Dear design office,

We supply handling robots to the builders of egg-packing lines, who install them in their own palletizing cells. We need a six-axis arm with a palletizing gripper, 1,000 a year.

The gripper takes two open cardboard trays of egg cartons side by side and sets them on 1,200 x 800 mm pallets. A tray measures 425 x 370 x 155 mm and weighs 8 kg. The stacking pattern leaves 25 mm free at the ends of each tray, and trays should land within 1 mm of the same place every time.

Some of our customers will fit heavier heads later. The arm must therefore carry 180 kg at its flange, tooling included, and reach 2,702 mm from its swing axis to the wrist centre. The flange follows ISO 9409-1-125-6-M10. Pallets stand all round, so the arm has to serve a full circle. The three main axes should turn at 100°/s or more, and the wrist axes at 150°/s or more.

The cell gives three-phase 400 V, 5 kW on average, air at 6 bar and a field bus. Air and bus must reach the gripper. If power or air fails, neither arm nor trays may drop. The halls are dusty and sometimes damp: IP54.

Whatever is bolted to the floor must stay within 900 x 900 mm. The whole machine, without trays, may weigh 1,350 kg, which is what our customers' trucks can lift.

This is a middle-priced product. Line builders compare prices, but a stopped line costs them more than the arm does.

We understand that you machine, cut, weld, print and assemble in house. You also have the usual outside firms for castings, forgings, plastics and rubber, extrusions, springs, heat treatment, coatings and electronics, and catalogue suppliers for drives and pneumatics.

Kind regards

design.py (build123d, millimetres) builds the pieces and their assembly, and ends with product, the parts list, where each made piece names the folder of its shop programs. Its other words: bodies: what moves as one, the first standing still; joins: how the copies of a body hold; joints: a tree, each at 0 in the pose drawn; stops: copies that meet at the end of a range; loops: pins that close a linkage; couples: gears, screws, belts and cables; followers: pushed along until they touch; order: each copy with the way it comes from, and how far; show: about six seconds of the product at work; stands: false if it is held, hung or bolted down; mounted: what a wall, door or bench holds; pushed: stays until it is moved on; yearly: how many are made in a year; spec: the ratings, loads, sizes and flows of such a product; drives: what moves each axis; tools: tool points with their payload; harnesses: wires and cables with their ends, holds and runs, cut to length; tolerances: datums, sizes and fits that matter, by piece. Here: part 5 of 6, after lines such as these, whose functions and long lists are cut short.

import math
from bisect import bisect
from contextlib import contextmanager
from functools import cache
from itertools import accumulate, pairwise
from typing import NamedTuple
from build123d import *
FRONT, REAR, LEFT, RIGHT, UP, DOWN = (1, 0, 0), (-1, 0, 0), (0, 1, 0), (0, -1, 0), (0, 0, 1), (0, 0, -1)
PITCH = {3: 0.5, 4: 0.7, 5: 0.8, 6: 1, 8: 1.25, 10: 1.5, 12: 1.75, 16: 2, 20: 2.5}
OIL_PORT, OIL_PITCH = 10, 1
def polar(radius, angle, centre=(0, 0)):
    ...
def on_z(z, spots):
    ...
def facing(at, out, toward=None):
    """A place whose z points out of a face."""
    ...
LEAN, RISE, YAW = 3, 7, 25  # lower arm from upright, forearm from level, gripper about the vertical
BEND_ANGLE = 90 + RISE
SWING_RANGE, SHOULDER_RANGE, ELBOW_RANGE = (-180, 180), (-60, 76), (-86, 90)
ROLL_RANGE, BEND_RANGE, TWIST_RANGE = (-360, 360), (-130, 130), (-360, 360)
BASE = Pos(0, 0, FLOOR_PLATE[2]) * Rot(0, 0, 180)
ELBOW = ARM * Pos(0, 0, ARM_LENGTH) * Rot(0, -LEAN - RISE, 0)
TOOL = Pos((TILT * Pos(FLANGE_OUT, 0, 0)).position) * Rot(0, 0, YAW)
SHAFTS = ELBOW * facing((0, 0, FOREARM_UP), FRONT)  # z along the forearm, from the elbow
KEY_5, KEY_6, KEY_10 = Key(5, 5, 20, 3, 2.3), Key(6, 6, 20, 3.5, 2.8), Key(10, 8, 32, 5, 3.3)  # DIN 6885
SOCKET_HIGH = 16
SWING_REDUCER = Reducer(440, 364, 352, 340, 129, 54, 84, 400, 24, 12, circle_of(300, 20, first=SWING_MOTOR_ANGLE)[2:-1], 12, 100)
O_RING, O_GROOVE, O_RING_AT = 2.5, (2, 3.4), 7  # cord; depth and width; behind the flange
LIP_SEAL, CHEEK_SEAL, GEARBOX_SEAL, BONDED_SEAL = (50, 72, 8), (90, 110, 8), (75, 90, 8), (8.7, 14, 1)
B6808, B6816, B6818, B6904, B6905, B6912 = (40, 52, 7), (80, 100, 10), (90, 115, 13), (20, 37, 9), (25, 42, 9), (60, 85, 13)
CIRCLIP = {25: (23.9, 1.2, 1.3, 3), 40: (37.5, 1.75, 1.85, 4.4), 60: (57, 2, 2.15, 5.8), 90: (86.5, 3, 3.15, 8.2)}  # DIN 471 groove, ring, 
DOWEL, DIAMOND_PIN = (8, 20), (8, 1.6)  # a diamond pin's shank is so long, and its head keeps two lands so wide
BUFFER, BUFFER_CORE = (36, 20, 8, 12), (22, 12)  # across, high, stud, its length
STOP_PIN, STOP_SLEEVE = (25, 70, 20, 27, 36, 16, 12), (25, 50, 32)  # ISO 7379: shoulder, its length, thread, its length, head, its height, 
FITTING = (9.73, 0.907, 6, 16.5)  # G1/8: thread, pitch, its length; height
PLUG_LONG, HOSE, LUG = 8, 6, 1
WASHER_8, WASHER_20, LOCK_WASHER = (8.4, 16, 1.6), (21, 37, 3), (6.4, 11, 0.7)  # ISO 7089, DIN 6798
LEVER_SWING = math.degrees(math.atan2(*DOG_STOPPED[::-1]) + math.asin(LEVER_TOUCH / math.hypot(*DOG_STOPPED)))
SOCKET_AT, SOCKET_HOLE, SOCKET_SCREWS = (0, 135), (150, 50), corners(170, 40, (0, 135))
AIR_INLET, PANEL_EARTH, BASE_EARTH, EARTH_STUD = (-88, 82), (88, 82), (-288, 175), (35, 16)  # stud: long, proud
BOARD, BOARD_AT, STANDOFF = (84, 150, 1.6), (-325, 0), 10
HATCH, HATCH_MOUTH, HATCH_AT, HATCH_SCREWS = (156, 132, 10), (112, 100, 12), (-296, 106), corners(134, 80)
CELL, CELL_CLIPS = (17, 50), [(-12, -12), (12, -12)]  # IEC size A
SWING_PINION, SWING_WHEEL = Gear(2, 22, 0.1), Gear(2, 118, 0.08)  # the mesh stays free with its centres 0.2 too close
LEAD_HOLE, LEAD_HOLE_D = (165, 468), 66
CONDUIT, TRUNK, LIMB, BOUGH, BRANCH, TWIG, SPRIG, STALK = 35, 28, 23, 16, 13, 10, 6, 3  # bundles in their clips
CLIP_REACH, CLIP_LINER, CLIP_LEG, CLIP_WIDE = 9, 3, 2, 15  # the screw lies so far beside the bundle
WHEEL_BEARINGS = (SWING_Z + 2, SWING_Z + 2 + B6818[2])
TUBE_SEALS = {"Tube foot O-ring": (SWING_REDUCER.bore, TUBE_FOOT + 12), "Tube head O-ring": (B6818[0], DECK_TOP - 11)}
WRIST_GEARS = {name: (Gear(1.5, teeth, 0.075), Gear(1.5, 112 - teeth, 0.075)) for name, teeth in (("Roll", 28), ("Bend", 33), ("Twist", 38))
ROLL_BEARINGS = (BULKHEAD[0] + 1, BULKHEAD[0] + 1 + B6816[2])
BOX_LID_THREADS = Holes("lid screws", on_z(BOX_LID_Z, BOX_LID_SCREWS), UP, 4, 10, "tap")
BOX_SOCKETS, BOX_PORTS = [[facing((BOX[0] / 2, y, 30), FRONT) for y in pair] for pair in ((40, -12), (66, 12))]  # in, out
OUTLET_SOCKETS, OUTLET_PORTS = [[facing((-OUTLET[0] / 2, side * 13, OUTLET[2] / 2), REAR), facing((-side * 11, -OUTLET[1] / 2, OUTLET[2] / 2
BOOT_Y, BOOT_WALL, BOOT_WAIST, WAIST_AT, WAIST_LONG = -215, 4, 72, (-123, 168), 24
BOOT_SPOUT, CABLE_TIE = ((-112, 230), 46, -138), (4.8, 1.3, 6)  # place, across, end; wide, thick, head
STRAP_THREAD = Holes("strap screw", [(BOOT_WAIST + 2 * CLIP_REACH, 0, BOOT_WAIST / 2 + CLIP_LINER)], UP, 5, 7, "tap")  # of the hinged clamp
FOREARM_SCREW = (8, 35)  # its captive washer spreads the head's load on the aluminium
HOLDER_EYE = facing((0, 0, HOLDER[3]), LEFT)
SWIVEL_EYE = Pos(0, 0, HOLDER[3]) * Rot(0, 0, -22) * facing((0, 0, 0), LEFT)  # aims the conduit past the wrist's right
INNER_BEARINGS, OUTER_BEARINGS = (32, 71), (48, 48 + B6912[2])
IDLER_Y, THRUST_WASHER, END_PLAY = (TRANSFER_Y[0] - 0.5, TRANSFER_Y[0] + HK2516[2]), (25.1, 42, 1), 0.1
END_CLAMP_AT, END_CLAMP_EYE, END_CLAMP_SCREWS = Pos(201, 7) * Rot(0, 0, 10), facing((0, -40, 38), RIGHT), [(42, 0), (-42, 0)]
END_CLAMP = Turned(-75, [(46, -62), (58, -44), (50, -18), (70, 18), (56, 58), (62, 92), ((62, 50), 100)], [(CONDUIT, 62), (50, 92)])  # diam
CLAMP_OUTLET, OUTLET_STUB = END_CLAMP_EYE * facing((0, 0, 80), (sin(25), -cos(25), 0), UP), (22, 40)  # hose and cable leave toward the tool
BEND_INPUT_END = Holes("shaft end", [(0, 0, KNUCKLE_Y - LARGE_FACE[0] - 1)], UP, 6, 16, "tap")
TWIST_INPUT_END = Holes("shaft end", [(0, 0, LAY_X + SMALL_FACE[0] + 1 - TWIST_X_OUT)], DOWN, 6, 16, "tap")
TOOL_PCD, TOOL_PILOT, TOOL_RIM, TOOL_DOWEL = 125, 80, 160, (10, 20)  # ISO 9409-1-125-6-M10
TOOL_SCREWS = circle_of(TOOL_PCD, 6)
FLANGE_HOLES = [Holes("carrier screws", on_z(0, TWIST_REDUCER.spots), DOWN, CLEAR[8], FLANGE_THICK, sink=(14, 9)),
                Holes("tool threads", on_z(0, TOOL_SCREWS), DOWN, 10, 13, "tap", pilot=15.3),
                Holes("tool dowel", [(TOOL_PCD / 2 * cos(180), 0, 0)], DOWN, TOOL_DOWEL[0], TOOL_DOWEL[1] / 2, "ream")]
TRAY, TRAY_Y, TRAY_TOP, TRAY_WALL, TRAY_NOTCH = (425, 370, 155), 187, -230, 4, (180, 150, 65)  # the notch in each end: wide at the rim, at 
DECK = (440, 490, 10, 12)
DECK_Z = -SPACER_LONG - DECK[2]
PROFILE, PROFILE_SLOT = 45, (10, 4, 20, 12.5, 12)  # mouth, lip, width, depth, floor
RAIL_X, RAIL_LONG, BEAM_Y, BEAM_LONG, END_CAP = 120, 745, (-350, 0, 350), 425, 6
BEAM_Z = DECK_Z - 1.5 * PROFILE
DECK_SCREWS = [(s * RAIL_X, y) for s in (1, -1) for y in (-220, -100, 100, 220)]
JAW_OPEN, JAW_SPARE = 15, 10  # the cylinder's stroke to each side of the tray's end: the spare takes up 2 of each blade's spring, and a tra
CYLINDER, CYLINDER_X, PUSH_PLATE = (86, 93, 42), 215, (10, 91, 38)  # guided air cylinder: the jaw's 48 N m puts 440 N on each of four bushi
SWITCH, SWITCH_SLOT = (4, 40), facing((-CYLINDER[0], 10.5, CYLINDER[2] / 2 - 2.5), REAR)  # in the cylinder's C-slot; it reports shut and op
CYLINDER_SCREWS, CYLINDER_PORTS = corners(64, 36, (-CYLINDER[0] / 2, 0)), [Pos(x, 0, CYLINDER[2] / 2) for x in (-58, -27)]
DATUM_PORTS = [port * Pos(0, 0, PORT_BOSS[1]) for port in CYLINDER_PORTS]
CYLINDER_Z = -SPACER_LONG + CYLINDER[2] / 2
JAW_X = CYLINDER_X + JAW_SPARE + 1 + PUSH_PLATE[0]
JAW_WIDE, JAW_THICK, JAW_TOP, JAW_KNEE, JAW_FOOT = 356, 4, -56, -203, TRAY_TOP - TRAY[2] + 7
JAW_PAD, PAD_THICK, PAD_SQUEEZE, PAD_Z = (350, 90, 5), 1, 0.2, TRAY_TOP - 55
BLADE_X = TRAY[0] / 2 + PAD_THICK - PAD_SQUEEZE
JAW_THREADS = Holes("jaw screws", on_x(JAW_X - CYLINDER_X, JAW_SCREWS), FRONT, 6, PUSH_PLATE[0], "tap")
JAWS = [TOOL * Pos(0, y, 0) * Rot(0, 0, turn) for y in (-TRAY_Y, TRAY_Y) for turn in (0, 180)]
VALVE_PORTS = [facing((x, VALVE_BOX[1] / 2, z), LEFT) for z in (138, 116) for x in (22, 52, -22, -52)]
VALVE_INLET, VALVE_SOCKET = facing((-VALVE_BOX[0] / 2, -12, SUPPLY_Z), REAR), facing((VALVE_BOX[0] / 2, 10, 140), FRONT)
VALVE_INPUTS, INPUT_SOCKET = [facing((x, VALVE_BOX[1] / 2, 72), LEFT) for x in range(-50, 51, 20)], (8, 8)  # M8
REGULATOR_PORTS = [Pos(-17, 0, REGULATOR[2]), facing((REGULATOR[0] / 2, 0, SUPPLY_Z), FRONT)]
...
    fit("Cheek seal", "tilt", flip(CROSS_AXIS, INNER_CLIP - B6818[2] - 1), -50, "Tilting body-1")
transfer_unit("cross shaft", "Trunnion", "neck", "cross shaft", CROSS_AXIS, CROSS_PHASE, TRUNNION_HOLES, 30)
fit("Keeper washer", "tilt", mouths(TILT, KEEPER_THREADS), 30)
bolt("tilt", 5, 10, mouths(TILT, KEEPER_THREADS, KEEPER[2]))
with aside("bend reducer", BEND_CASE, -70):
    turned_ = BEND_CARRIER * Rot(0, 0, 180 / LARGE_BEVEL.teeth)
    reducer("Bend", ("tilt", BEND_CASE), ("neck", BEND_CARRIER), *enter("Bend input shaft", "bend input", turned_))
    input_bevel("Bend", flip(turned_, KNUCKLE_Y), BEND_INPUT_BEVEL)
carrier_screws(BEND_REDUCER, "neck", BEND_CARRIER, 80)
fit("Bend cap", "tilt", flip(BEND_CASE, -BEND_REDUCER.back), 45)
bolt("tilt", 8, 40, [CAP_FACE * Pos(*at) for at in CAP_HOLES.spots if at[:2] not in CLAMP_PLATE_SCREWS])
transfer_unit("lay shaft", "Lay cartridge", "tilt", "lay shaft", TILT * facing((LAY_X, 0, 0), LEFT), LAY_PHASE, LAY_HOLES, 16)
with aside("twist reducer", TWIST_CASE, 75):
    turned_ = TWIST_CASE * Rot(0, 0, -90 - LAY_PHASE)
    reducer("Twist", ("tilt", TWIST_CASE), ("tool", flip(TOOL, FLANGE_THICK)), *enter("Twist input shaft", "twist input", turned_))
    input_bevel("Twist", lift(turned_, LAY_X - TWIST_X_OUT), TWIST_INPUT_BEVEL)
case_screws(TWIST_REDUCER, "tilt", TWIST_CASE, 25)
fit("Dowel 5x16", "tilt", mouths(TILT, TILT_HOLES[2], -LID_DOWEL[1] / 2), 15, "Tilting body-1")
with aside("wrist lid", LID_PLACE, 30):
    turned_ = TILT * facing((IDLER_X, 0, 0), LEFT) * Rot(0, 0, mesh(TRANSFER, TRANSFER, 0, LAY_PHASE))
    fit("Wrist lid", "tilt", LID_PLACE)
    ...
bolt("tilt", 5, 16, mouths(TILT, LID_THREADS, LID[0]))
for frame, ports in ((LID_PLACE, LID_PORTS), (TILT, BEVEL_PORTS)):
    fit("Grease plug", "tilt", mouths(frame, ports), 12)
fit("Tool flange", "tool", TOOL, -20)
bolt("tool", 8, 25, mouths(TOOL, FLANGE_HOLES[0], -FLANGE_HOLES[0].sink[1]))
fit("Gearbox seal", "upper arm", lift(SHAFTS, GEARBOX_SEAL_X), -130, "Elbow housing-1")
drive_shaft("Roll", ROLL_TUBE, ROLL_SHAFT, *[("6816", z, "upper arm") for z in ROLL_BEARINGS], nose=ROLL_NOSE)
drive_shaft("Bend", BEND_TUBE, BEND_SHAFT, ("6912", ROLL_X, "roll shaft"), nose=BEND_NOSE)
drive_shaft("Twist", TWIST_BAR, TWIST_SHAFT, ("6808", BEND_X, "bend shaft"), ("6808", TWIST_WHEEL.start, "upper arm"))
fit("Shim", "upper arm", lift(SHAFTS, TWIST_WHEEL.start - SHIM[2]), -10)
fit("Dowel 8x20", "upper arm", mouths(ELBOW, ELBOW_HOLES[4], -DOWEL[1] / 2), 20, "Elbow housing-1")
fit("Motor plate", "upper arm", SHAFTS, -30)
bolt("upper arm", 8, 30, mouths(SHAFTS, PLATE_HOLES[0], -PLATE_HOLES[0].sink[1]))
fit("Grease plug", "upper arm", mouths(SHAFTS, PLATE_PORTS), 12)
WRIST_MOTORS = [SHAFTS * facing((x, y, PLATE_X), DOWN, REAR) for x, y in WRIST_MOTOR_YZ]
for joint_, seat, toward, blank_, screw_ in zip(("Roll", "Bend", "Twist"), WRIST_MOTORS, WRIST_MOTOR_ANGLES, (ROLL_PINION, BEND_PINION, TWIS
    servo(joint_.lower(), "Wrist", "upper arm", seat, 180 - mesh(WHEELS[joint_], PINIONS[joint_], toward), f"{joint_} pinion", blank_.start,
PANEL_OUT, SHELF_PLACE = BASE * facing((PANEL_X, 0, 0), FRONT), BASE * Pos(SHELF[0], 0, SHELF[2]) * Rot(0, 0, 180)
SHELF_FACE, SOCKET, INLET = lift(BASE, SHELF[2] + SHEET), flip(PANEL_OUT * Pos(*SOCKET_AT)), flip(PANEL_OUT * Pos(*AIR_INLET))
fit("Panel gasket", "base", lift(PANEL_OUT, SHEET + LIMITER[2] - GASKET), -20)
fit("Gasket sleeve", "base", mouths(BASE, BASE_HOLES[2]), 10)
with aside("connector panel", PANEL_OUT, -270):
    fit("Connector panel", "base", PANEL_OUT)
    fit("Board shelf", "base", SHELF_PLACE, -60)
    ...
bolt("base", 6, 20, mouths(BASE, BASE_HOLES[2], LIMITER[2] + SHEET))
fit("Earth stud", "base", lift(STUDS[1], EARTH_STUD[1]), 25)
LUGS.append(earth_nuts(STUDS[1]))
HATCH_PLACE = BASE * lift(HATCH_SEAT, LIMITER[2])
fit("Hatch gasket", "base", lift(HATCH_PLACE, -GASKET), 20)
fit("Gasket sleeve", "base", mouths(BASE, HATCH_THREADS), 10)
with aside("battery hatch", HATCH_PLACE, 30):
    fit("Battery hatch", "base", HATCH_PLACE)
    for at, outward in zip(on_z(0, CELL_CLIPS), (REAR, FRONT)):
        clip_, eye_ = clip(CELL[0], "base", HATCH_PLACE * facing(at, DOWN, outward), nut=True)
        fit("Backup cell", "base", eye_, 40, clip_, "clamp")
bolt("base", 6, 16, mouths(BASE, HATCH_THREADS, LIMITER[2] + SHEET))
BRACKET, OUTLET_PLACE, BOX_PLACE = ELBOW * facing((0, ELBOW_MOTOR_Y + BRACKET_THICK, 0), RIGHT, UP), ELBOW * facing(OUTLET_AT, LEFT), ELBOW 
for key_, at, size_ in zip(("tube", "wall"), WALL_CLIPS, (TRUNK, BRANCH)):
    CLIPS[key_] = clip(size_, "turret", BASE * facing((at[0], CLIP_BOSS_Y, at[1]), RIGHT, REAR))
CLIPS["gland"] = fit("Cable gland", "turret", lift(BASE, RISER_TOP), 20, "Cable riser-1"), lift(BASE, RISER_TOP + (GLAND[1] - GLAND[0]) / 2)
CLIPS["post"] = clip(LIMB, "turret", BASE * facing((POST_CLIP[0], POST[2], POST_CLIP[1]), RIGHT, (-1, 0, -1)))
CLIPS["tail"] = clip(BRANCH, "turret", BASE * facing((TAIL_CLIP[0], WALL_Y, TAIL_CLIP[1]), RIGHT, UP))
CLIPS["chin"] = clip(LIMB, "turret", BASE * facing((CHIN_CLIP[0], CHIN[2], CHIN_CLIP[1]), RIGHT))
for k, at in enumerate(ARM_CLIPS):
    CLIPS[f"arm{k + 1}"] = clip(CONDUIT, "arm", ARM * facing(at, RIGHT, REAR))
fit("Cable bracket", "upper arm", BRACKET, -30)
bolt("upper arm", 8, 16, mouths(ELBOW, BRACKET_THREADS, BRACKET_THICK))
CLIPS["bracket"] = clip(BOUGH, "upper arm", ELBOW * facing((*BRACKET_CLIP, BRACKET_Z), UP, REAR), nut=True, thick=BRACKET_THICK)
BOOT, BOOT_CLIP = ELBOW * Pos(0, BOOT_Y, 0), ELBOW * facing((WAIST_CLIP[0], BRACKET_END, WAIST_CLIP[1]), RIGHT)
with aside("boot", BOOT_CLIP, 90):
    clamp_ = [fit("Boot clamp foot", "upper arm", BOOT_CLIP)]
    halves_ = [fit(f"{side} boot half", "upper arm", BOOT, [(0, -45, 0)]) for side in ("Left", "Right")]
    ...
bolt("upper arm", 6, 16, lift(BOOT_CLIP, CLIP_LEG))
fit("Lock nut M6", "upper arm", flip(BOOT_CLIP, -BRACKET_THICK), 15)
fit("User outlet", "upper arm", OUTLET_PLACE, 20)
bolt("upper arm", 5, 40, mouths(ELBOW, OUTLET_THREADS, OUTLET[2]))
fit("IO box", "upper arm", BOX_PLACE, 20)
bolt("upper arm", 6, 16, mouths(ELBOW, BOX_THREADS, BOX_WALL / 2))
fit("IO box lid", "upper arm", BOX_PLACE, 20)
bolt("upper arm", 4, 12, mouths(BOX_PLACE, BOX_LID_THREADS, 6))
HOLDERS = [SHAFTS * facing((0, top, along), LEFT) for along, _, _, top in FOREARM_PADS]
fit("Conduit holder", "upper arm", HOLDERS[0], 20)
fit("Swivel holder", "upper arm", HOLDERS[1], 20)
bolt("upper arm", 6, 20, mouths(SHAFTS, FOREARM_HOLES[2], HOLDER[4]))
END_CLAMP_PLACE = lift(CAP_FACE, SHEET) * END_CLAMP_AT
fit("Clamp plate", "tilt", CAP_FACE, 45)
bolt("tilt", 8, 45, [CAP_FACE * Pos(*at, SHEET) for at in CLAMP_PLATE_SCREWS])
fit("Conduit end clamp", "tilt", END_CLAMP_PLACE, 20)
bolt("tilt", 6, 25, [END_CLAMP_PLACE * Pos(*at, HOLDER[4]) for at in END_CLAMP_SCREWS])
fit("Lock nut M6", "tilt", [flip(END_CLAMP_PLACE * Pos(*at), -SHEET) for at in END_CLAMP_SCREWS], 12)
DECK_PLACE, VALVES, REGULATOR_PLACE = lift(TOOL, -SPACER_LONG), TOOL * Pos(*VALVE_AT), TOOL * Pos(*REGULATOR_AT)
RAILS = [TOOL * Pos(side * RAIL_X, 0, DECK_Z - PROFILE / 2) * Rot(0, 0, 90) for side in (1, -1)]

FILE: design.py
BEAMS, CYLINDERS = [TOOL * Pos(0, y, BEAM_Z) for y in BEAM_Y], [jaw * Pos(CYLINDER_X, 0, CYLINDER_Z) for jaw in JAWS]
CYLINDER_KINDS, JAW_UNITS = [("Jaw cylinder", CYLINDER_PORTS), ("Datum cylinder", DATUM_PORTS)] * 2, {}
fit("Diamond pin 10x20", "tool", mouths(TOOL, FLANGE_HOLES[2], -TOOL_DOWEL[1] / 2), 20, "Tool flange-1")
with aside("gripper", TOOL, -30):
    fit("Gripper rail", "tool", RAILS)
    fit("Gripper beam", "tool", BEAMS, -20)
    seats_ = [place for rail in RAILS for place in mouths(rail, RAIL_HOLES[1], PROFILE_SLOT[3])]
    fit("Washer M8", "tool", seats_[0::3] + seats_[2::3], 10)
    bolt("tool", 8, 80, [lift(place, WASHER_8[2]) for place in seats_[0::3] + seats_[2::3]])
    fit("Gripper deck", "tool", DECK_PLACE, 20)
    bolt("tool", 8, 40, mouths(DECK_PLACE, DECK_HOLES[1])[:len(DECK_SCREWS)])
    bolt("tool", 8, 90, [lift(place, DECK[2]) for place in seats_[1::3]])
    for place_ in HOSE_CLIPS:
        fit("Hose clip", "tool", TOOL * place_, 10, "Gripper beam-1", "clamp")
        BENCHES[-1][-1]["turn"] = {"at": spot(TOOL * place_), "axis": way(TOOL * place_), "angle": 90}
    for side in (FRONT, REAR):
        for name_, places_, long_ in (("rail", RAILS, RAIL_LONG), ("beam", BEAMS, BEAM_LONG)):
            for k, place_ in enumerate(places_):
                fit("End cap", "tool", place_ * facing((side[0] * long_ / 2, 0, 0), side), 15, f"Gripper {name_}-{k + 1}")
    fit("Valve terminal", "tool", VALVES, 20)
    fit("Regulator", "tool", REGULATOR_PLACE, 20)
    bolt("tool", 5, 45, [flip(place, -CORE) for place in mouths(BEAMS[0], BEAM_HOLES[1])])
    for k, place_ in enumerate(BEAMS):
        fit("Foam strip", "tool", flip(place_, -PROFILE / 2), 20, f"Gripper beam-{k + 1}", "glue")
    for k, (place_, (name_, _)) in enumerate(zip(CYLINDERS, CYLINDER_KINDS), 1):
        JAW_UNITS[k] = enter(name_, "tool", place_) + enter(f"{name_} slide", f"jaw {k}", place_)
        fit("Cylinder switch", "tool", place_ * SWITCH_SLOT, SWITCH[1] + 2, put(JAW_UNITS[k], 20), "clamp")
    bolt("tool", 5, 50, mouths(DECK_PLACE, DECK_HOLES[3], CYLINDER[2]))
    SENSOR_CLAMPS = [clip(size_, "tool", DECK_PLACE * facing(at, UP, toward)) for at, size_, toward in zip(on_z(0, SENSOR_CLIPS), (SPRIG, SPRIG, STALK), (REAR, REAR, RIGHT))]
    fit("Photocell", "tool", [DECK_PLACE * place for place in PHOTOCELLS], 10)
    bolt("tool", 3, 20, mouths(DECK_PLACE, PHOTOCELL_THREADS, PHOTOCELL[2]))
    PAIR_CLAMPS = [clip(BRANCH, "tool", DECK_PLACE * place) for place in PAIR_CLIPS]
    DECK_CLAMPS = [clip(size_, "tool", DECK_PLACE * Pos(*at) * Rot(0, 0, turn_)) for at, size_, turn_ in zip(DECK_CLIPS, (TWIG, SPRIG), (-20, 15))]
    fit("Dowel 8x20", "tool", mouths(DECK_PLACE, DECK_HOLES[2], -DOWEL[1] / 2), 20, "Gripper deck-1")
    fit("Gripper spacer", "tool", TOOL, 20)
bolt("tool", 10, 130, [flip(TOOL * Pos(x, y), DECK_Z) for x, y in TOOL_SCREWS])
PORTS = {"outlet in": OUTLET_PLACE * OUTLET_PORTS[0], "outlet": OUTLET_PLACE * OUTLET_PORTS[1], "box in": BOX_PLACE * BOX_PORTS[0], "box": BOX_PLACE * BOX_PORTS[1],
         "regulator in": REGULATOR_PLACE * REGULATOR_PORTS[0], "regulator": REGULATOR_PLACE * REGULATOR_PORTS[1], "valves in": VALVES * VALVE_INLET,
         **{f"valve {k + 1}": VALVES * port for k, port in enumerate(VALVE_PORTS)},
         **{f"cylinder {2 * k + j + 1}": place * port for k, place in enumerate(CYLINDERS) for j, port in enumerate(CYLINDER_KINDS[k][1])}}
FITTINGS = {name: fit("Air fitting", "upper arm" if name.startswith(("outlet", "box")) else "tool", place, 8) for name, place in PORTS.items()}
fit("Egg tray", "tool", [TOOL * Pos(0, y, TRAY_TOP) for y in (-TRAY_Y, TRAY_Y)], -20)
for k, place_ in enumerate(JAWS):
    with aside(f"jaw {k + 1}", place_ * facing((0, 0, 0), FRONT), 50):
        jaw_ = fit("Jaw", f"jaw {k + 1}", place_ * facing((JAW_X + JAW_THICK, 0, JAW_TOP), REAR, DOWN))
        fit("Jaw pad", f"jaw {k + 1}", place_ * facing((BLADE_X, 0, PAD_Z), REAR), 10, jaw_, "glue")
    bolt(f"jaw {k + 1}", 6, 12, mouths(CYLINDERS[k], JAW_THREADS, JAW_THICK))

# ---------------------------------------------------------------- wiring
# The cabinet holds the six servo drives, the brake outputs and the two-channel stop circuit, which cuts the drives and drops the brakes. At the base socket:
#   drives 1 to 3, 400 V three-phase, 16 A rms each  swing, shoulder and elbow motors, AWG12 in the Manipulator harness
#   drives 4 to 6, 400 V three-phase, 6 A rms each   roll, bend and twist motors, AWG18 in the Manipulator harness
#   brake outputs 1 to 6, 24 V, 2 A each             the motors' brakes, AWG20 pairs beside the phases
#   encoder supply, 5 V, 0.75 A, fuse F1             Encoder feed to the board; one screened cable to each encoder, its data pair to that axis's drive
#   screens                                          a drain wire at each end of each cable; the board joins them to the earthed shelf, and on to the socket
#   backup, 3.4 V from two 3.6 V cells on the hatch  Cell leads to the board, a diode for each, and on by the same cables
#   user supply, 24 V, 1 A, with the field bus       user cable to the outlet, Box lead to the I/O box, Dress pack to the valve terminal
#   sensor supply, 24 V; its pressure switch lies behind its check valve.
#                                                    The arm lifts only with the jaws shut, both trays seen and 5 bar, and draws off only with all jaws open
#   air, 6 bar                                       the same way, to the regulator, the valves and the four jaw cylinders
AXIS_NAMES = ("swing", "shoulder", "elbow", "roll", "bend", "twist")
FEED_PINS = ["+5V_IN", "GND", *[net for k in range(1, 7) for net in (f"DATA{k}P", f"DATA{k}N", "SCREEN")]]
ENCODER_NETS = [("+5V", "GND", f"DATA{k}P", f"DATA{k}N", "BACKUP", "GND", "SCREEN") for k in range(1, 7)]
ENCODER_PINS = [[net for nets in three for net in nets] + ["SCREEN"] for three in (ENCODER_NETS[:3], ENCODER_NETS[3:])]
CORE_COLOURS = ("brown", "white", "green", "yellow", "pink", "grey", "black")  # the last is the sleeved drain wire
MOTOR_PLACES = [("Main", 1, SWING_MOTOR), ("Shoulder", 1, SHOULDER_MOTOR), ("Main", 2, ELBOW_MOTOR)] + [("Wrist", k + 1, place) for k, place in enumerate(WRIST_MOTORS)]
PLUG_EXITS = {"swing": way(BASE, *DOWN), "shoulder": way(BASE, *REAR), "elbow": way(ELBOW, *REAR)}


def end(on, by, place, z=0, **more):
    return {"on": on, "by": by, "at": spot(place, 0, 0, z), "out": way(place), **more}


def lug_end(stud, place, out, **more):
    return {"on": stud, "by": "ring M6", "at": spot(place), "out": way(BASE, *out), "row": way(place), **more}


def hose_end(name):
    return end(FITTINGS[name], "fitting", PORTS[name], FITTING[3])


def hold(by, place):
    return {"by": by, "at": spot(place), "along": way(place)}


def fork(frame, at, along):
    return {"at": spot(frame, *at), "along": way(frame, *along)}


def sleeved(*via):
    return {"via": list(via), "cover": "sleeve"}


def hose(start, finish, colour="red"):
    return {"kind": f"{colour} PU hose", "d": HOSE, "from": start, "to": finish}


def signal_cable(start, finish, nets, first=1, amps=0.2, colour="black"):
    return {"kind": f"3x2x0.14 screened robot cable, {colour}", "d": 4, "from": start, "to": finish,
            "cores": [[net, str(first + k), str(k + 1), core, amps * (net != "SCREEN")] for k, (net, core) in enumerate(zip(nets, CORE_COLOURS))]}


def air_line(name, start, finish, length, *points):
    return {"name": name, "ends": {"a": hose_end(start), "b": hose_end(finish)}, "runs": [["a", length, *points, "b"]], "cables": [hose("a", "b")]}


def hose_pair(name, ports, clips, lengths, lead):
    """Both hoses of a far jaw, side by side in two clips."""
    return {"name": name, "ends": {f"{unit} {k}": hose_end(f"{unit} {k}") for k in ports for unit in ("valve", "cylinder")}, "holds": {"near": hold(*clips[0]), "far": hold(*clips[1])},
            "runs": [*[[f"valve {k}", length, lead, "near"] for k, length in zip(ports, lengths)], ["near", 163, "far"], *[["far", length, f"cylinder {k}"] for k, length in zip(ports, (180, 170))]],
            "cables": [hose(f"valve {k}", f"cylinder {k}") for k in ports]}


def sensor_harness(name, inputs, runs, **more):
    """inputs: the valve terminal's socket for each sensor."""
    ends, cables = {}, []
    for sensor, k in inputs.items():
        switch = sensor.startswith("Cylinder")
        ends[f"sensor {k}"] = end(sensor, "lead", WHERE[sensor] if switch else WHERE[sensor] * facing((PHOTOCELL[0] / 2, 0, PHOTOCELL[2] / 2), FRONT))
        ends[f"input {k}"] = end("Valve terminal-1", "M8 4", VALVES * VALVE_INPUTS[k - 1], INPUT_SOCKET[1], keyed="label")
        cores = [("+24V", 1, "brown"), ("0V", 3, "blue"), (f"IN{k}A", 4, "black")] + [(f"IN{k}B", 2, "white")] * switch
        cables.append({"kind": f"{len(cores)}x0.14 sensor cable, black", "d": 2.8, "from": f"sensor {k}", "to": f"input {k}",
                       "cores": [[net, str(lead), str(pin), colour, 0.03] for lead, (net, pin, colour) in enumerate(cores, 1)]})
    return {"name": name, "ends": ends, "runs": runs, "cables": cables, **more}


def motor_ends():
    ends = {}
    for axis, (size, number, place) in zip(AXIS_NAMES, MOTOR_PLACES):
        more = {"keyed": "by the length of its branch, and a label", **({"exit": PLUG_EXITS[axis]} if axis in PLUG_EXITS else {})}
        power, signal = motor_sockets(MOTORS[size])
        ends[axis] = end(f"{size} motor brake-{number}", "M17 6" if size == "Wrist" else "M23 6", place * power, SOCKET_HIGH, **more)
        ends[f"{axis} encoder"] = end(f"{size} motor encoder-{number}", "M12 8", place * signal, SOCKET_HIGH, **more)
    return ends


def motor_wires():
    wires = []
    for k, axis in enumerate(AXIS_NAMES):
        gauge, amps = ("AWG12", 16) if k < 3 else ("AWG18", 6)
        leads = [(f"U{k + 1}", f"{gauge} red", amps), (f"V{k + 1}", f"{gauge} white", amps), ("PE", f"{gauge} green-yellow", 0),  # a 5 + PE servo plug: its third place is the leading earth contact
                 (f"BRAKE{k + 1}", "AWG20 brown", 2), ("BRAKE_0V", "AWG20 blue", 2), (f"W{k + 1}", f"{gauge} black", amps)]
        wires += [[net, f"power.{6 * k + pin}", f"{axis}.{pin}", f"{kind} flex 600 V", load] for pin, (net, kind, load) in enumerate(leads, 1)]
    return wires


BUS_NETS = ("+24V", "0V", "BUS_H", "BUS_L", "+24V_OUT", "0V_OUT", "SCREEN")
ON_BENCH = {"after": CLIPS["shelf"][0]}  # the base end is made off before the panel goes in
CONDUIT_LONG, COIL_LONG = 1310, 2400

CONDUIT_LOOP = [(1035, -50, 460), (1200, -75, 510), (1370, -90, 525), (1520, -115, 455), (1575, -135, 300), (1480, -150, 160)]
COIL = [(*polar(COIL_R, COIL_FROM - 45 * k), COIL_Z[0] + (COIL_Z[1] - COIL_Z[0]) * k / (8 * COIL_TURNS)) for k in range(round(8 * COIL_TURNS))]
THROUGH_SPOUT = spot(ELBOW, BOOT_SPOUT[0][0], BOOT_SPOUT[2], BOOT_SPOUT[0][1])
JAW_HOSES = (170, 180, 220, 225)
HARNESSES = [
    {"name": "Manipulator",
     "ends": {"power": end("Base socket-1", "heavy-duty 46", PANEL_OUT * Pos(-38, SOCKET_AT[1]), SOCKET_HIGH, row=way(BASE, *LEFT), amps=25, mm2=4, **ON_BENCH),
              "air": end("Air inlet-1", "fitting", flip(INLET), FITTING[3], **ON_BENCH),
              "earth": lug_end("Earth stud-1", LUGS[0], RIGHT, **ON_BENCH),
              **{ref: {"board": "Encoder board-1", "ref": ref, "keyed": "label", **ON_BENCH} for ref in ("J2", "J3")},
              "user": end("User outlet-1", "M12 8", OUTLET_PLACE * OUTLET_SOCKETS[0], SOCKET_HIGH, keyed="A-coded, socket contacts"), "user air": hose_end("outlet in"), **motor_ends()},
     "holds": {**{name: hold(*clip_) for name, clip_ in CLIPS.items()}, "shelf": {**hold(*CLIPS["shelf"]), **ON_BENCH},
               "swing fork": fork(BASE, (-262, -20, 462), (-1, -2, 1)), "shoulder fork": fork(BASE, (215, 268, 495), (2, 1, 1)), "cheek": fork(ELBOW, (-120, 150, 185), (2, 2, -1)),
               "pouch": fork(BOOT, (WAIST_AT[0], 0, WAIST_AT[1]), UP), "roll fork": fork(ELBOW, (-165, -85, 250), (-1, 2, 0))},
     "runs": [["power", 200, "shelf"], ["air", 250, "shelf"], ["power", 215, spot(BASE, -275, -15, 108), spot(BASE, -325, 10, 90), "earth"], ["J2", 132, "shelf"], ["J3", 138, "shelf"],
              ["shelf", 600, spot(BASE, -40, 0, 75), spot(BASE, 0, 0, 160), "gland", 46, "tube"], sleeved("tube", 190, spot(BASE, 38, 4, 635), "wall"),
              sleeved("tube", 300, spot(BASE, -45, 20, 635), spot(BASE, -100, 40, 520), "tail", 140, spot(BASE, -235, 30, 475), "swing fork", 95, "swing"), ["swing fork", 215, spot(BASE, -255, -105, 515), "swing encoder"],
              sleeved("wall", 400, spot(BASE, 110, 0, 462), spot(BASE, LEAD_HOLE[0], 60, LEAD_HOLE[1]), spot(BASE, LEAD_HOLE[0], 215, LEAD_HOLE[1]), "shoulder fork", 110, "shoulder"), ["shoulder fork", 125, "shoulder encoder"],
              sleeved("tube", 375, spot(BASE, -5, -60, 660), spot(BASE, -5, -120, 560), "post", 440, spot(BASE, 215, -155, 385), spot(BASE, 340, -155, 345), "chin", 635, spot(BASE, 375, -158, 650), "arm1"),
              {"via": ["arm1", 311, "arm2", 201, "arm3"], "cover": "conduit 26"},
              sleeved("arm3", 500, spot(ELBOW, 30, -240, -130), "boot", 135, spot(BOOT, WAIST_AT[0], 0, WAIST_AT[1] - 20), "pouch", 300, THROUGH_SPOUT, "bracket", 125, "cheek", 150, "elbow"),
              ["cheek", 200, "elbow encoder"], ["cheek", 310, spot(ELBOW, 0, 170, 160), "user"], ["cheek", 360, spot(ELBOW, 0, 170, 135), "user air"],
              sleeved("pouch", 190, THROUGH_SPOUT, "roll fork", 85, "roll"), ["roll fork", 130, "roll encoder"], ["pouch", 175, "boot top"],
              *[run for axis, power, signal in zip(AXIS_NAMES[4:], (345, 190), (390, 245)) for run in (sleeved("boot top", power, axis), ["boot top", signal, f"{axis} encoder"])]],
     "wires": [*motor_wires(), ["PE", "power.PE", "earth.1", "AWG12 green-yellow flex"]],  # on the insert's first-make earth contact
     "cables": [*[signal_cable(f"J{2 + k // 3}", f"{axis} encoder", ENCODER_NETS[k], len(CORE_COLOURS) * (k % 3) + 1) for k, axis in enumerate(AXIS_NAMES)],
                signal_cable("power", "user", BUS_NETS, 37, 1), hose("air", "user air", "black")]},
    {"name": "Base earth", "ends": {"panel": lug_end("Earth stud-1", LUGS[1], LEFT), "base": lug_end("Earth stud-2", LUGS[2], REAR)},
     "runs": [["panel", 170, spot(BASE, -385, 160, 62), "base"]], "wires": [["PE", "panel.1", "base.1", "AWG10 green-yellow flex"]]},
    {"name": "Encoder feed", "after": "Encoder board-1",
     "ends": {"socket": end("Base socket-1", "heavy-duty 24", PANEL_OUT * Pos(38, SOCKET_AT[1]), SOCKET_HIGH, row=way(BASE, *LEFT), amps=10), "J1": {"board": "Encoder board-1", "ref": "J1"}},
     "runs": [{"via": ["socket", 195, spot(BASE, -225, 60, 100), "J1"], "cover": "ties"}],
     "wires": [[net, f"socket.{pin}", f"J1.{pin}", f"AWG22 {colour}", 0.75] for pin, (net, colour) in enumerate(zip(FEED_PINS, ("red", "black")), 1)],
     "cables": [{"kind": "1x2x0.14 screened cable", "d": 2.9, "from": "socket", "to": "J1",
                 "cores": [[FEED_PINS[pin - 1], str(pin), str(pin), colour, 0.05] for pin, colour in enumerate(("green", "yellow", "black"), first)]} for first in range(3, len(FEED_PINS), 3)]},
    *[{"name": f"Cell lead {k}",
       "ends": {"cell": end(f"Backup cell-{k}", "lead", HATCH_PLACE * facing((side * (abs(x) + CELL[0] / 2 + CLIP_REACH), y, -CELL[0] / 2 - CLIP_LINER), LEFT), CELL[1] / 2),
                "board": {"board": "Encoder board-1", "ref": f"BT{k}", "keyed": "either cell fits either socket", "after": "Hatch gasket-1"}},
       "runs": [{"via": ["cell", 190, spot(BASE, HATCH_AT[0] - 14 + 25 * side, -90, 148), "board"], "cover": "twisted"}],
       "wires": [[f"CELL{k}", "cell.1", "board.1", "AWG26 red", 0.01], ["GND", "cell.2", "board.2", "AWG26 black", 0.01]]} for k, side, (x, y) in zip((1, 2), (-1, 1), CELL_CLIPS)],
    {"name": "Box lead",
     "ends": {"outlet": end("User outlet-1", "M12 8", OUTLET_PLACE * OUTLET_SOCKETS[1], SOCKET_HIGH), "box": end("IO box-1", "M12 8", BOX_PLACE * BOX_SOCKETS[0], SOCKET_HIGH, keyed="A-coded, socket contacts")},
     "runs": [["outlet", 425, spot(ELBOW, 330, 160, 330), spot(ELBOW, 430, 110, 420), "box"]], "cables": [signal_cable("outlet", "box", BUS_NETS, amps=1, colour="grey")]},
    air_line("Box hose", "outlet", "box in", 420, spot(ELBOW, 250, 165, 320), spot(ELBOW, 365, 120, 440)),
    {"name": "Dress pack",
     "ends": {"box": end("IO box-1", "M12 8", BOX_PLACE * BOX_SOCKETS[1], SOCKET_HIGH, keyed="A-coded, pin contacts"), "box air": hose_end("box"),
              "valves": end("Valve terminal-1", "M12 8", VALVES * VALVE_SOCKET, SOCKET_HIGH, exit=way(TOOL, *LEFT)), "regulator": hose_end("regulator in")},
     "holds": {"mouth": fork(ELBOW, (425, 0, 462), (4, 0, -1)), "holder1": hold("Conduit holder-1", HOLDERS[0] * HOLDER_EYE), "holder2": hold("Swivel holder-1", HOLDERS[1] * SWIVEL_EYE),
               **{name: hold("Conduit end clamp-1", lift(END_CLAMP_PLACE * END_CLAMP_EYE, z)) for name, z in (("holder3", END_CLAMP.start + 10), ("cuff", END_CLAMP.inside[0][1] - 20))},
               "relief": hold("Conduit end clamp-1", lift(END_CLAMP_PLACE * CLAMP_OUTLET, OUTLET_STUB[1] - 2)), "deck": hold(*DECK_CLAMPS[0]), "edge": hold(*DECK_CLAMPS[1]),
               **{f"beam{k + 1}": hold(f"Hose clip-{k + 1}", TOOL * place * HOSE_EYE) for k, place in enumerate(HOSE_CLIPS)}},
     "runs": [["box", 65, "mouth"], ["box air", 108, "mouth"],
              {"via": ["mouth", 100, "holder1", 354, "holder2", CONDUIT_LONG, *[spot(ELBOW, *at) for at in CONDUIT_LOOP], "holder3", 108, "cuff"], "cover": "conduit 26"},
              ["cuff", 63, "relief"], {"via": ["relief", COIL_LONG, *[spot(TOOL, *at) for at in COIL], "deck"], "cover": "red spiral"}, ["deck", 290, "valves"],
              ["deck", 180, "edge", 345, spot(TOOL, 125, -310, -88), spot(TOOL, 130, -380, -100), spot(TOOL, 85, -392, -155), "beam1", 101, "beam2", 250, spot(TOOL, -180, -398, -140), spot(TOOL, -200, -390, -55), "regulator"]],
     "cables": [signal_cable("box", "valves", BUS_NETS, amps=0.5), hose("box air", "regulator")]},
    sensor_harness("Jaw 1 switch lead", {"Cylinder switch-1": 6}, [["sensor 6", 135, "input 6"]]),
    sensor_harness("Jaw 2 switch lead", {"Cylinder switch-2": 1}, [["sensor 1", 170, "input 1"]]),
    sensor_harness("Near photocell lead", {"Photocell-1": 5}, [["sensor 5", 125, "input 5"]]),
    sensor_harness("Far sensor leads", {"Cylinder switch-4": 2, "Cylinder switch-3": 3, "Photocell-2": 4},
                   [["input 2", 190, "near", 206, "far", 125, "sensor 2"], ["input 3", 205, "near"], ["input 4", 220, "near"], ["far", 200, "across", 116, "sensor 3"], ["far", 105, "sensor 4"]],
                   holds={name: hold(*clamp) for name, clamp in zip(("near", "far", "across"), SENSOR_CLAMPS)}),
    air_line("Valve feed", "regulator", "valves in", 87),
    *[air_line(f"Jaw hose {k + 1}", f"valve {k + 1}", f"cylinder {k + 1}", length, spot(TOOL, 115 * (-1) ** (k // 2), -225 - 15 * (k % 2), -22)) for k, length in enumerate(JAW_HOSES)],
    hose_pair("Jaw 3 hoses", (5, 6), PAIR_CLAMPS[:2], (270, 265), spot(TOOL, 75, -170, -85)), hose_pair("Jaw 4 hoses", (7, 8), PAIR_CLAMPS[2:], (295, 285), spot(TOOL, -55, -170, -85)),
]

# ---------------------------------------------------------------- parts list and axes
BLUE, BLACK = "#1c40a4 paint", "black paint"
GEAR_STEEL = "case-hardening steel 16MnCr5"


def made(material, finish, *names):
    return {name: {"folder": name.lower().replace(" ", "_"), "material": material, "finish": finish} for name in names}


def bought(what, finish, grams=0, threads=(), **more):
    return {"bought": what, "finish": finish, **({"grams": grams} if grams else {}), **({"threads": list(threads)} if threads else {}), **more}


def thread(male, d, pitch, place, depth):
    return {"male": male, "d": d, "pitch": pitch, "from": spot(place), "to": spot(place, 0, 0, -depth)}


def tapped(*patterns):
    return [thread(False, holes.d, holes.pitch, place, holes.depth) for holes in patterns if holes.kind in ("tap", "port") for place in mouths(Location(), holes)]


def ported(places):
    return [thread(False, *FITTING[:2], place, FITTING[2] + 1) for place in places]


def o_ring(bore):
    return bought(f"ORING {bore - 2 * O_GROOVE[0]}x{O_RING}", "black rubber", material="rubber NBR")


def motor_parts(size, what, *grams):
    finishes = {"frame": BLACK, "stator": "copper", "rotor": "steel", "bearing": "steel", "brake": BLACK, "encoder": "black plastic"}
    return {f"{size} motor {part}": bought(what, finish, mass, tapped(motor_thread(MOTORS[size])) * (part == "rotor")) for (part, finish), mass in zip(finishes.items(), grams)}


def reducer_parts(name, what, grams, input_, *input_threads):
    unit = REDUCERS[name]
    return {f"{name} reducer case": bought(what, BLUE, grams[0]), f"{name} reducer carrier": bought(what, "steel", grams[1], tapped(*carrier_holes(unit))),
            f"{name} main bearing": bought(what, "steel", grams[2]), input_: bought(what, "steel", grams[3], tapped(*input_threads)),
            f"{name} O-ring": o_ring(unit.body)}


def hinge(name, on, moves, place, limits=None, now=0):
    return {"name": name, "type": "hinge", "on": on, "moves": moves, "at": spot(place), "axis": way(place), **({"range": [v - now for v in limits]} if limits else {})}


def slide(name, on, place, limits):
    return {"name": name, "type": "slide", "on": on, "moves": name, "at": spot(place), "axis": way(place, *FRONT), "range": limits}


def couple(follows, drive, ratio, follower, driver, unit=False):
    return {"follows": follows, "drive": drive, "ratio": ratio, "between": [follower, driver], **({"unit": True} if unit else {})}


def servo_drive(joint, motor, rated, peak, speed, **more):
    size, number = motor
    return {"joint": joint, "by": [f"{size} motor stator-{number}", f"{size} motor rotor-{number}"], "rated": rated, "peak": peak, "speed": speed, "brake": True, **more}


BALANCER_UNIT = "nitrogen gas spring balancer, pulling, bore 55 in a gas jacket, stroke 165, 26 kN rising to 35, nitrided rod, eyes bored 68"
CYLINDER_UNIT = "guided pneumatic cylinder, double-acting, bore 25, stroke 25, magnetic piston, 20 mm guide rods in ball bushings, 10 bar, G1/8"
DATUM_UNIT = "guided pneumatic cylinder, double-acting, bore 32, stroke 15, magnetic piston, 20 mm guide rods in ball bushings, 10 bar, G1/8"
CLAMP_UNIT = "hinged steel hose clamp for 72 mm, with a foot for one M6 screw"
BOX_UNIT = "fieldbus I/O box 24 V 5 W with air feed-through, IP65, 170 x 180 x 92"
PIECES = {
    **made("ductile iron", BLUE, "Base", "Turret", "Lower arm", "Elbow housing", "Wrist neck", "Tilting body"),
    **made("aluminium A356", BLUE, "Forearm"),
    **made("aluminium 6061-T6", BLUE, "Motor plate", "Wrist lid"),
    **made("steel C45", BLUE, "Bend cap"),
    **made("mild steel S235", BLUE, "Arm cover", "Connector panel", "Base cover", "Battery hatch", "Stop lever"),
    **made("mild steel S235", "dark grey paint", "Floor plate"),
    **made("mild steel S235", "zinc steel", "Board shelf"),
    **made("mild steel S235", BLACK, "Cable bracket", "Clamp plate"),
    **made(GEAR_STEEL, "steel", "Swing pinion", "Roll pinion", "Bend pinion", "Twist pinion", "Roll wheel", "Bend wheel", "Twist wheel", "Bend bevel", "Bend input bevel",
           "Twist bevel", "Twist input bevel", "Transfer gear", "Idler gear", "Idler pin", "Roll spline end", "Bend spline end", "Twist spline end"),
    **made("steel C45", "steel", "Roll shaft", "Bend shaft", "Twist shaft", "Cable tube", "Neck sleeve", "Trunnion", "Lay cartridge"),
    **made("steel DC01", "steel", "Cartridge shim"),
    **made("acetal (POM)", "black plastic", "Cable riser"),
    **made("steel C45", "blackened steel", "Tool flange"),
    **made("alloy steel 42CrMo4", "blackened steel", "Balancer pin"),
    **made("aluminium 6061-T6", "aluminium", "Gripper spacer", "Gripper deck"),
    **made("aluminium 6063-T6", "aluminium", "Gripper rail", "Gripper beam"),
    **made("stainless steel 304", "stainless steel", "Jaw"),
    **made("foam", "black foam", "Foam strip", "Panel gasket", "Base gasket", "Hatch gasket"),
    **made("rubber NR", "black rubber", "Jaw pad"),
    **made("rubber CR", "black rubber", "Left boot half", "Right boot half"),
    **made("FR4", "green plastic", "Encoder board"),
    **motor_parts("Main", "AC servomotor 400 V 4.4 kW, 28.4 N m, 71 at peak, 4500 rpm at most, 180 frame, with 24 V brake of 43 N m and absolute encoder", 5500, 8000, 4800, 300, 2600, 500),
    **motor_parts("Shoulder", "AC servomotor 400 V 4.4 kW, 28.4 N m, 71 at peak, 4500 rpm at most, 180 frame, with 24 V brake of 72 N m and absolute encoder", 5500, 8000, 4800, 300, 4600, 500),
    **motor_parts("Wrist", "AC servomotor 400 V 1.5 kW, 9.5 N m, 23 at peak, 4500 rpm at most, 130 frame, oil-tight shaft, with 24 V brake of 20 N m and absolute encoder", 2300, 3200, 1800, 100, 1200, 300),
    **reducer_parts("Swing", "sealed hollow cycloidal reducer 35.6:1, 4900 N m, with centre gear", (27000, 43000, 1500, 7000), "Swing centre gear"),
    **reducer_parts("Shoulder", "sealed cycloidal reducer 210:1, 5400 N m, main bearings for 11000 N m of tilt and 22000 at peak, with input gear", (16000, 38500, 700, 1000), "Shoulder input gear"),
    **reducer_parts("Elbow", "sealed cycloidal reducer 190:1, 4500 N m, with input gear", (17000, 32500, 400, 900), "Elbow input gear"),
    **reducer_parts("Roll", "sealed hollow cycloidal reducer 44:1, 1000 N m", (4000, 8500, 150, 700), "Roll input sleeve"),
    **reducer_parts("Bend", "sealed cycloidal reducer 57:1, 1000 N m, main bearings for 2500 N m of tilt", (3500, 6200, 100, 500), "Bend input shaft", BEND_INPUT_END),
    **reducer_parts("Twist", "sealed cycloidal reducer 45:1, 620 N m", (1600, 3800, 100, 400), "Twist input shaft", TWIST_INPUT_END),
    "Balancer barrel": bought(BALANCER_UNIT, BLACK, 8500), "Balancer rod": bought(BALANCER_UNIT, "blackened steel", 4500),
    **{f"Bearing {code} {part}": bought(f"deep groove ball bearing {code}-2RS C3, {size[0]} x {size[1]} x {size[2]}", "steel")
       for code, size in BEARINGS.items() for part in ("inner ring", "cage", "outer ring")},
    **{f"Bearing {code} {part}": bought(f"drawn cup needle bearing {code}, {size[0]} x {size[1]} x {size[2]}", "steel") for code, size in NEEDLE_BEARINGS.items() for part in ("cup", "needles")},
    **{f"Bearing NNF5008 {part}": bought("double row cylindrical roller bearing NNF5008, sealed and greased, 40 x 68 x 38, 116 kN static", "steel") for part in ("inner ring", "cage", "outer ring")},
    **{f"Diamond pin {d}x{length}": bought(f"diamond locating pin {d} x {length}, straight, hardened steel", "steel") for d, length in (DOWEL, TOOL_DOWEL)},
    "Pin keeper": bought("hardened shaft-end disc 13 x 52 x 6", "blackened steel"),
    **{name: bought(name.replace("Screw", "ISO4762"), "blackened steel") for name in PLACES if name.startswith("Screw")},
    **{name: bought(name.replace("Dowel", "ISO2338"), "steel") for name in PLACES if name.startswith("Dowel")},
    **{f"Key {key.width}": bought(f"parallel key DIN6885 A {key.width} x {key.height} x {key.length}, steel C45", "steel") for key in (KEY_5, KEY_6, KEY_10)},
    **{f"Circlip {d}": bought(f"spring steel circlip for a {d} mm shaft, {size[1]} thick, to DIN 471", "blackened steel") for d, size in CIRCLIP.items()},
    **{f"P-clip {d}": bought(f"cushioned steel cable clamp for a {d} mm bundle, one M6 screw", BLACK) for d in (CONDUIT, TRUNK, LIMB, CELL[0], BOUGH, BRANCH, TWIG, SPRIG, STALK)},
    "Boot clamp foot": bought(CLAMP_UNIT, BLACK, 0, tapped(STRAP_THREAD)), "Boot clamp strap": bought(CLAMP_UNIT, BLACK),
    **{name: bought("nylon cable tie 4.8 x 200", "black plastic", 1, material="PA6", flexible=True) for name in PLACES if name.startswith("Cable tie")},
    "Nut M6": bought("ISO4032 M6", "zinc steel"), "Washer M8": bought("ISO7089 M8", "zinc steel"), "Washer M20": bought("ISO7089 M20", "zinc steel"),
    "Pinion washer": bought("hardened shaft-end disc 6.4 x 30 x 4", "blackened steel"), "Bevel washer": bought("hardened shaft-end disc 6.4 x 22 x 3", "blackened steel"),
    "Lock nut M6": bought("ISO7040 M6", "zinc steel"), "Lock nut M4": bought("ISO10511 M4", "zinc steel"), "Inlet nut": bought("ISO4035 M10x1", "zinc steel"),
    "Keeper washer": bought("large or penny washer ISO7093 M5, 15 x 1, zinc steel", "zinc steel"), "Gasket sleeve": bought("round steel spacer 6.4 x 10 x 4", "zinc steel"),
    "Shim": bought("bearing shim 48 x 51.8 x 0.5, steel", "steel"), "Bonded seal": bought("bonded seal M8, 8.7 x 14 x 1, nitrile, 400 bar", "zinc steel"),
    **{name: o_ring(bore) for name, (bore, _) in TUBE_SEALS.items()},
    "Earth stud": bought(f"ROD M6x{EARTH_STUD[0]}", "zinc steel"), "Lock washer": bought("serrated lock washer DIN6798 A 6.4", "zinc steel"),
    **{name: bought(f"rotary shaft seal {size[0]} x {size[1]} x {size[2]}, type A, {rubber.lower()}", "black rubber", material=f"rubber {rubber}")
       for name, size in SHAFT_SEALS.items() for rubber in ["FKM" if size == LIP_SEAL else "NBR"]},  # the main motors' lips rub at 10 m/s
    "Bevel shim": bought("shim ring DIN988 18 x 25 x 0.5, steel", "steel"), "Thrust washer": bought("hardened thrust washer AS2542, 25 x 42 x 1", "steel"),
    "Forearm screw": bought("socket cap screw M8 x 35 with captive hardened washer 16 x 1.6, ISO 10644, steel 10.9", "blackened steel", 0, [thread(True, FOREARM_SCREW[0], PITCH[FOREARM_SCREW[0]], Location(), FOREARM_SCREW[1] - WASHER_8[2])]),
    "Stop pin": bought("socket shoulder screw ISO 7379, shoulder 25 x 70, M20, class 12.9", "blackened steel", 0, [thread(True, STOP_PIN[2], PITCH[STOP_PIN[2]], Location(), STOP_PIN[3])]),
    "Stop sleeve": bought("polyurethane buffer sleeve 25 x 50 x 32, 90 Shore A", "black rubber", material="TPU"),
    "Blanking cap": bought("ribbed blanking cap for an 80 mm hole, polyethylene", "black plastic", 15),
    "Cable gland": bought("split rubber cable bush for a 50 mm bore and a 28 mm bundle", "black rubber", material="rubber EPDM"),
    "Grease plug": bought("taper screw plug DIN906 M10x1, steel, hexagon socket 5", "zinc steel", 0, [thread(True, OIL_PORT, OIL_PITCH, Location(), PLUG_LONG)]),
    "Buffer": bought("polyurethane rubber buffer 36 x 20, 90 Shore A, bonded round a core 22 x 12 with M8 x 12 stud", "black rubber", 55, [thread(True, BUFFER[2], PITCH[BUFFER[2]], Location(), BUFFER[3])]),
    "Standoff": bought("brass board pillar M3, 10 high, with 6 mm stud", "brass", 0, [thread(True, 3, PITCH[3], Location(), 6), thread(False, 3, PITCH[3], Pos(0, 0, STANDOFF), 6)]),
    "Air fitting": bought("push-in pneumatic fitting G1/8, 6 mm tube, straight, 10 bar", "nickel", 10, [thread(True, *FITTING[:2], Location(), FITTING[2])]),
    "Air inlet": bought("push-in bulkhead union for 6 mm tube, M10x1, 10 bar", "nickel", 25, [thread(True, OIL_PORT, OIL_PITCH, Location(), FITTING[3])]),
    "Base socket": bought("heavy-duty modular bulkhead socket, 72 contacts, 500 V 25 A", "grey paint", 550),
    "Backup cell": bought("lithium thionyl chloride primary cell ER17505, 3.6 V 3.6 Ah, sleeved, with leads and JST XH plug", "grey plastic", 28),
    "User outlet": bought("user outlet block, M12 8-pole and G1/8 feed-through", "black plastic", 150, ported(OUTLET_PORTS)),
    "IO box": bought(BOX_UNIT, "#d2d0cf paint", 1300, tapped(BOX_LID_THREADS) + ported(BOX_PORTS)), "IO box lid": bought(BOX_UNIT, "#d2d0cf paint", 300),
    "Conduit holder": bought("conduit holder for 35 mm corrugated conduit, polyamide", "black plastic", 70),
    "Swivel holder": bought("conduit holder with a lockable ball joint, for 35 mm corrugated conduit, polyamide", "black plastic", 80),
    "Conduit end clamp": bought("end clamp with swivel sleeve and strain relief on a post, for 35 mm corrugated conduit, polyamide", "black plastic", 420),
    "Hose clip": bought("quarter-turn clip for a 6 mm hose on a 10 mm T-slot, polyamide", "black plastic", 3),

    "Jaw cylinder": bought(CYLINDER_UNIT, "aluminium", 720, ported(CYLINDER_PORTS)), "Jaw cylinder slide": bought(CYLINDER_UNIT, "steel", 850, tapped(JAW_THREADS)),
    "Datum cylinder": bought(DATUM_UNIT, "aluminium", 690, ported(DATUM_PORTS)), "Datum cylinder slide": bought(DATUM_UNIT, "steel", 900, tapped(JAW_THREADS)),
    "Valve terminal": bought("fieldbus valve terminal, four bistable 5/2 solenoid valves 24 V 1 W, six M8 inputs, check valve and pressure switch in the inlet, throttled silencers, G1/8, M12", "white plastic", 1100, tapped(VALVE_THREADS) + ported([*VALVE_PORTS, VALVE_INLET])),
    "Cylinder switch": bought("magnetic cylinder sensor for a 4 mm C-slot, with clamp screw, two taught points, 24 V PNP, with lead and M8 plug", "black plastic", 4),
    "Photocell": bought("diffuse photoelectric sensor with background suppression, 200 mm, 24 V PNP, with lead and M8 plug", "black plastic", 15),
    "Regulator": bought("pressure regulator G1/8 with gauge, 10 bar", "white plastic", 220, tapped(REGULATOR_THREADS) + ported(REGULATOR_PORTS)),
    "End cap": bought("end cap with a ribbed peg, for 45 x 45 T-slot profile", "black plastic", 8),
    "Egg tray": bought("open cardboard tray of egg cartons, 425 x 370 x 155", "#cfc8c6 paint", 8000, prop=True),
}

JOINTS = [
    hinge("swing", "base", "turret", SWING, SWING_RANGE),
    hinge("stop lever", "base", "stop lever", WHERE["Stop lever-1"], (-LEVER_SWING, LEVER_SWING)),
    hinge("shoulder", "turret", "arm", SHOULDER_CASE, SHOULDER_RANGE, LEAN),
    hinge("elbow", "arm", "upper arm", ELBOW_CASE, ELBOW_RANGE, LEAN + RISE),
    # The ranges are the bare arm's, and the dress pack follows them; the cell's program keeps the wide gripper off the forearm near the ends of bend
    hinge("roll", "upper arm", "neck", ROLL, ROLL_RANGE),
    hinge("bend", "neck", "tilt", CROSS_AXIS, BEND_RANGE, BEND_ANGLE),
    hinge("twist", "tilt", "tool", TWIST_CASE, TWIST_RANGE),
    *[slide(f"jaw {k + 1}", "tool", place, [0, JAW_OPEN]) for k, place in enumerate(CYLINDERS)],  # a datum jaw shuts on the end of its stroke, and the other on the tray
    hinge("barrel", "turret", "barrel", BARREL, (-15, 15)), slide("rod", "barrel", BARREL, [-15, 150]),
    hinge("centre gear", "turret", "centre gear", lift(BASE, WHEEL_BEARINGS[1])), hinge("swing rotor", "turret", "swing rotor", SWING_MOTOR),
    hinge("shoulder rotor", "turret", "shoulder rotor", SHOULDER_MOTOR), hinge("elbow rotor", "upper arm", "elbow rotor", ELBOW_MOTOR),
    *[hinge(moves, on, moves, flip(place)) for joint, place in zip(("roll", "bend", "twist"), WRIST_MOTORS)
      for on, moves in pairwise(["upper arm", *dict.fromkeys(SHARES.get(joint, [])), f"{joint} rotor"])],
    hinge("roll shaft", "upper arm", "roll shaft", lift(SHAFTS, ROLL_BEARINGS[1])),
    hinge("bend shaft", "neck", "bend shaft", flip(NECK_AXIS, OUTER_BEARINGS[1])),
    *[hinge(moves, on, moves, flip(NECK_AXIS, INNER_BEARINGS[1])) for on, moves in pairwise(["neck", "twist shaft with bend", "twist shaft"])],
    hinge("bend input", "neck", "bend input", BEND_CARRIER), hinge("cross shaft", "tilt", "cross shaft", lift(CROSS_AXIS, INNER_BEARINGS[1])),
    hinge("idler", "tilt", "idler", lift(WHERE["Idler gear-1"], sum(IDLER_Y) / 2)), hinge("lay shaft", "tilt", "lay shaft", lift(WHERE["Lay cartridge-1"], INNER_BEARINGS[1])),
    hinge("twist input", "tilt", "twist input", TWIST_CASE),
]
SPUR = {name: -wheel.teeth / pinion.teeth for name, (pinion, wheel) in WRIST_GEARS.items()}
COUPLES = [
    couple("centre gear", "swing", 35.6, "Swing centre gear-1", "Swing reducer carrier-1", unit=True),
    couple("swing rotor", "centre gear", -SWING_WHEEL.teeth / SWING_PINION.teeth, "Swing pinion-1", "Swing centre gear-1"),
    couple("shoulder rotor", "shoulder", -210, "Shoulder input gear-1", "Shoulder reducer case-1", unit=True),
    couple("elbow rotor", "elbow", 190, "Elbow input gear-1", "Elbow reducer carrier-1", unit=True),
    couple("roll shaft", "roll", 44, "Roll input sleeve-1", "Roll reducer carrier-1", unit=True),
    couple("roll rotor", "roll shaft", SPUR["Roll"], "Roll pinion-1", "Roll wheel-1"),
    couple("bend input", "bend", -57, "Bend input shaft-1", "Bend reducer case-1", unit=True),
    couple("bend shaft", "bend input", -1, "Bend bevel-1", "Bend input bevel-1"),
    couple("bend rotor", "bend shaft", SPUR["Bend"], "Bend pinion-1", "Bend wheel-1"),
    couple("twist input", "twist", 45, "Twist input shaft-1", "Twist reducer carrier-1", unit=True),
    couple("lay shaft", "twist input", -1, "Twist bevel-3", "Twist input bevel-1"),
    couple("idler", "lay shaft", -1, "Idler gear-1", "Transfer gear-2"),
    couple("cross shaft", "idler", -1, "Transfer gear-1", "Idler gear-1"),
    couple("twist shaft", "cross shaft", 1, "Twist bevel-1", "Twist bevel-2"),
    couple("twist rotor", "twist shaft", SPUR["Twist"], "Twist pinion-1", "Twist wheel-1"),
    couple("twist shaft with bend", "bend", 1, "Twist bevel-1", "Twist bevel-2"),
    couple("twist rotor with bend", "twist shaft with bend", SPUR["Twist"], "Twist pinion-1", "Twist wheel-1"),
    couple("twist rotor with roll", "roll", SPUR["Twist"], "Twist pinion-1", "Twist wheel-1"),
    couple("bend rotor with roll", "roll", SPUR["Bend"], "Bend pinion-1", "Bend wheel-1"),
]
# Ratings are the motor's torque times the ratio, less 15 to 27% lost in the gears, or the reducer's rating where that is lower.
# At full reach the balancer adds 5,200 N m to the shoulder's 5,000. Its side pull and the swing's rated torque tilt the shoulder's bearings by 11,000 N m at most.
DRIVES = [
    servo_drive("swing", ("Main", 1), 4300, 9800, 125), servo_drive("shoulder", ("Shoulder", 1), 5000, 12200, 115), servo_drive("elbow", ("Main", 2), 4500, 11000, 125),
    servo_drive("roll", ("Wrist", 1), 1000, 2400, 182), servo_drive("bend", ("Wrist", 2), 1000, 2400, 175, **{"with": "roll"}), servo_drive("twist", ("Wrist", 3), 618, 1500, 265, **{"with": "bend"}),
    *[{"joint": f"jaw {k}", "by": unit, "rated": rated, "peak": peak, "speed": 300} for (k, unit), (rated, peak) in zip(JAW_UNITS.items(), [(245, 295), (410, 480)] * 2)],
]

if __name__ == "__main__":
    assembly = Compound(children=[
        WHERE["Floor plate-1"] * make_floor_plate(),  # Floor plate-1
        *[place * piece for piece in [make_dowel(*DOWEL)] for place in PLACES["Dowel 8x20"]],  # Dowel 8x20
        *[place * piece for piece in [make_diamond_pin(*DOWEL)] for place in PLACES["Diamond pin 8x20"]],  # Diamond pin 8x20
        WHERE["Base-1"] * make_base(),  # Base-1
        WHERE["Swing reducer case-1"] * make_reducer_case(SWING_REDUCER),  # Swing reducer case-1
        WHERE["Swing reducer carrier-1"] * make_reducer_carrier(SWING_REDUCER),  # Swing reducer carrier-1
        *[place * piece for piece in [make_main_bearing(SWING_REDUCER)] for place in PLACES["Swing main bearing"]],  # Swing main bearing
        WHERE["Swing O-ring-1"] * make_o_ring(SWING_REDUCER.body),  # Swing O-ring-1
        WHERE["Cable tube-1"] * make_cable_tube(),  # Cable tube-1
        WHERE["Tube foot O-ring-1"] * make_o_ring(SWING_REDUCER.bore),  # Tube foot O-ring-1
        WHERE["Cable riser-1"] * make_cable_riser(),  # Cable riser-1
        *[place * piece for piece in [make_screw(5, 20)] for place in PLACES["Screw M5x20"]],  # Screw M5x20
        WHERE["Swing centre gear-1"] * make_centre_gear(),  # Swing centre gear-1
        *[place * piece for piece in [make_bearing_ring(B6818, -1)] for place in PLACES["Bearing 6818 inner ring"]],  # Bearing 6818 inner ring
        *[place * piece for piece in [make_bearing_ring(B6818, 1)] for place in PLACES["Bearing 6818 outer ring"]],  # Bearing 6818 outer ring
        *[place * piece for piece in [make_ball_cage(B6818)] for place in PLACES["Bearing 6818 cage"]],  # Bearing 6818 cage
        WHERE["Circlip 90-1"] * make_circlip(90),  # Circlip 90-1
        WHERE["Tube head O-ring-1"] * make_o_ring(B6818[0]),  # Tube head O-ring-1
        *[place * piece for piece in [make_screw(12, 50)] for place in PLACES["Screw M12x50"]],  # Screw M12x50
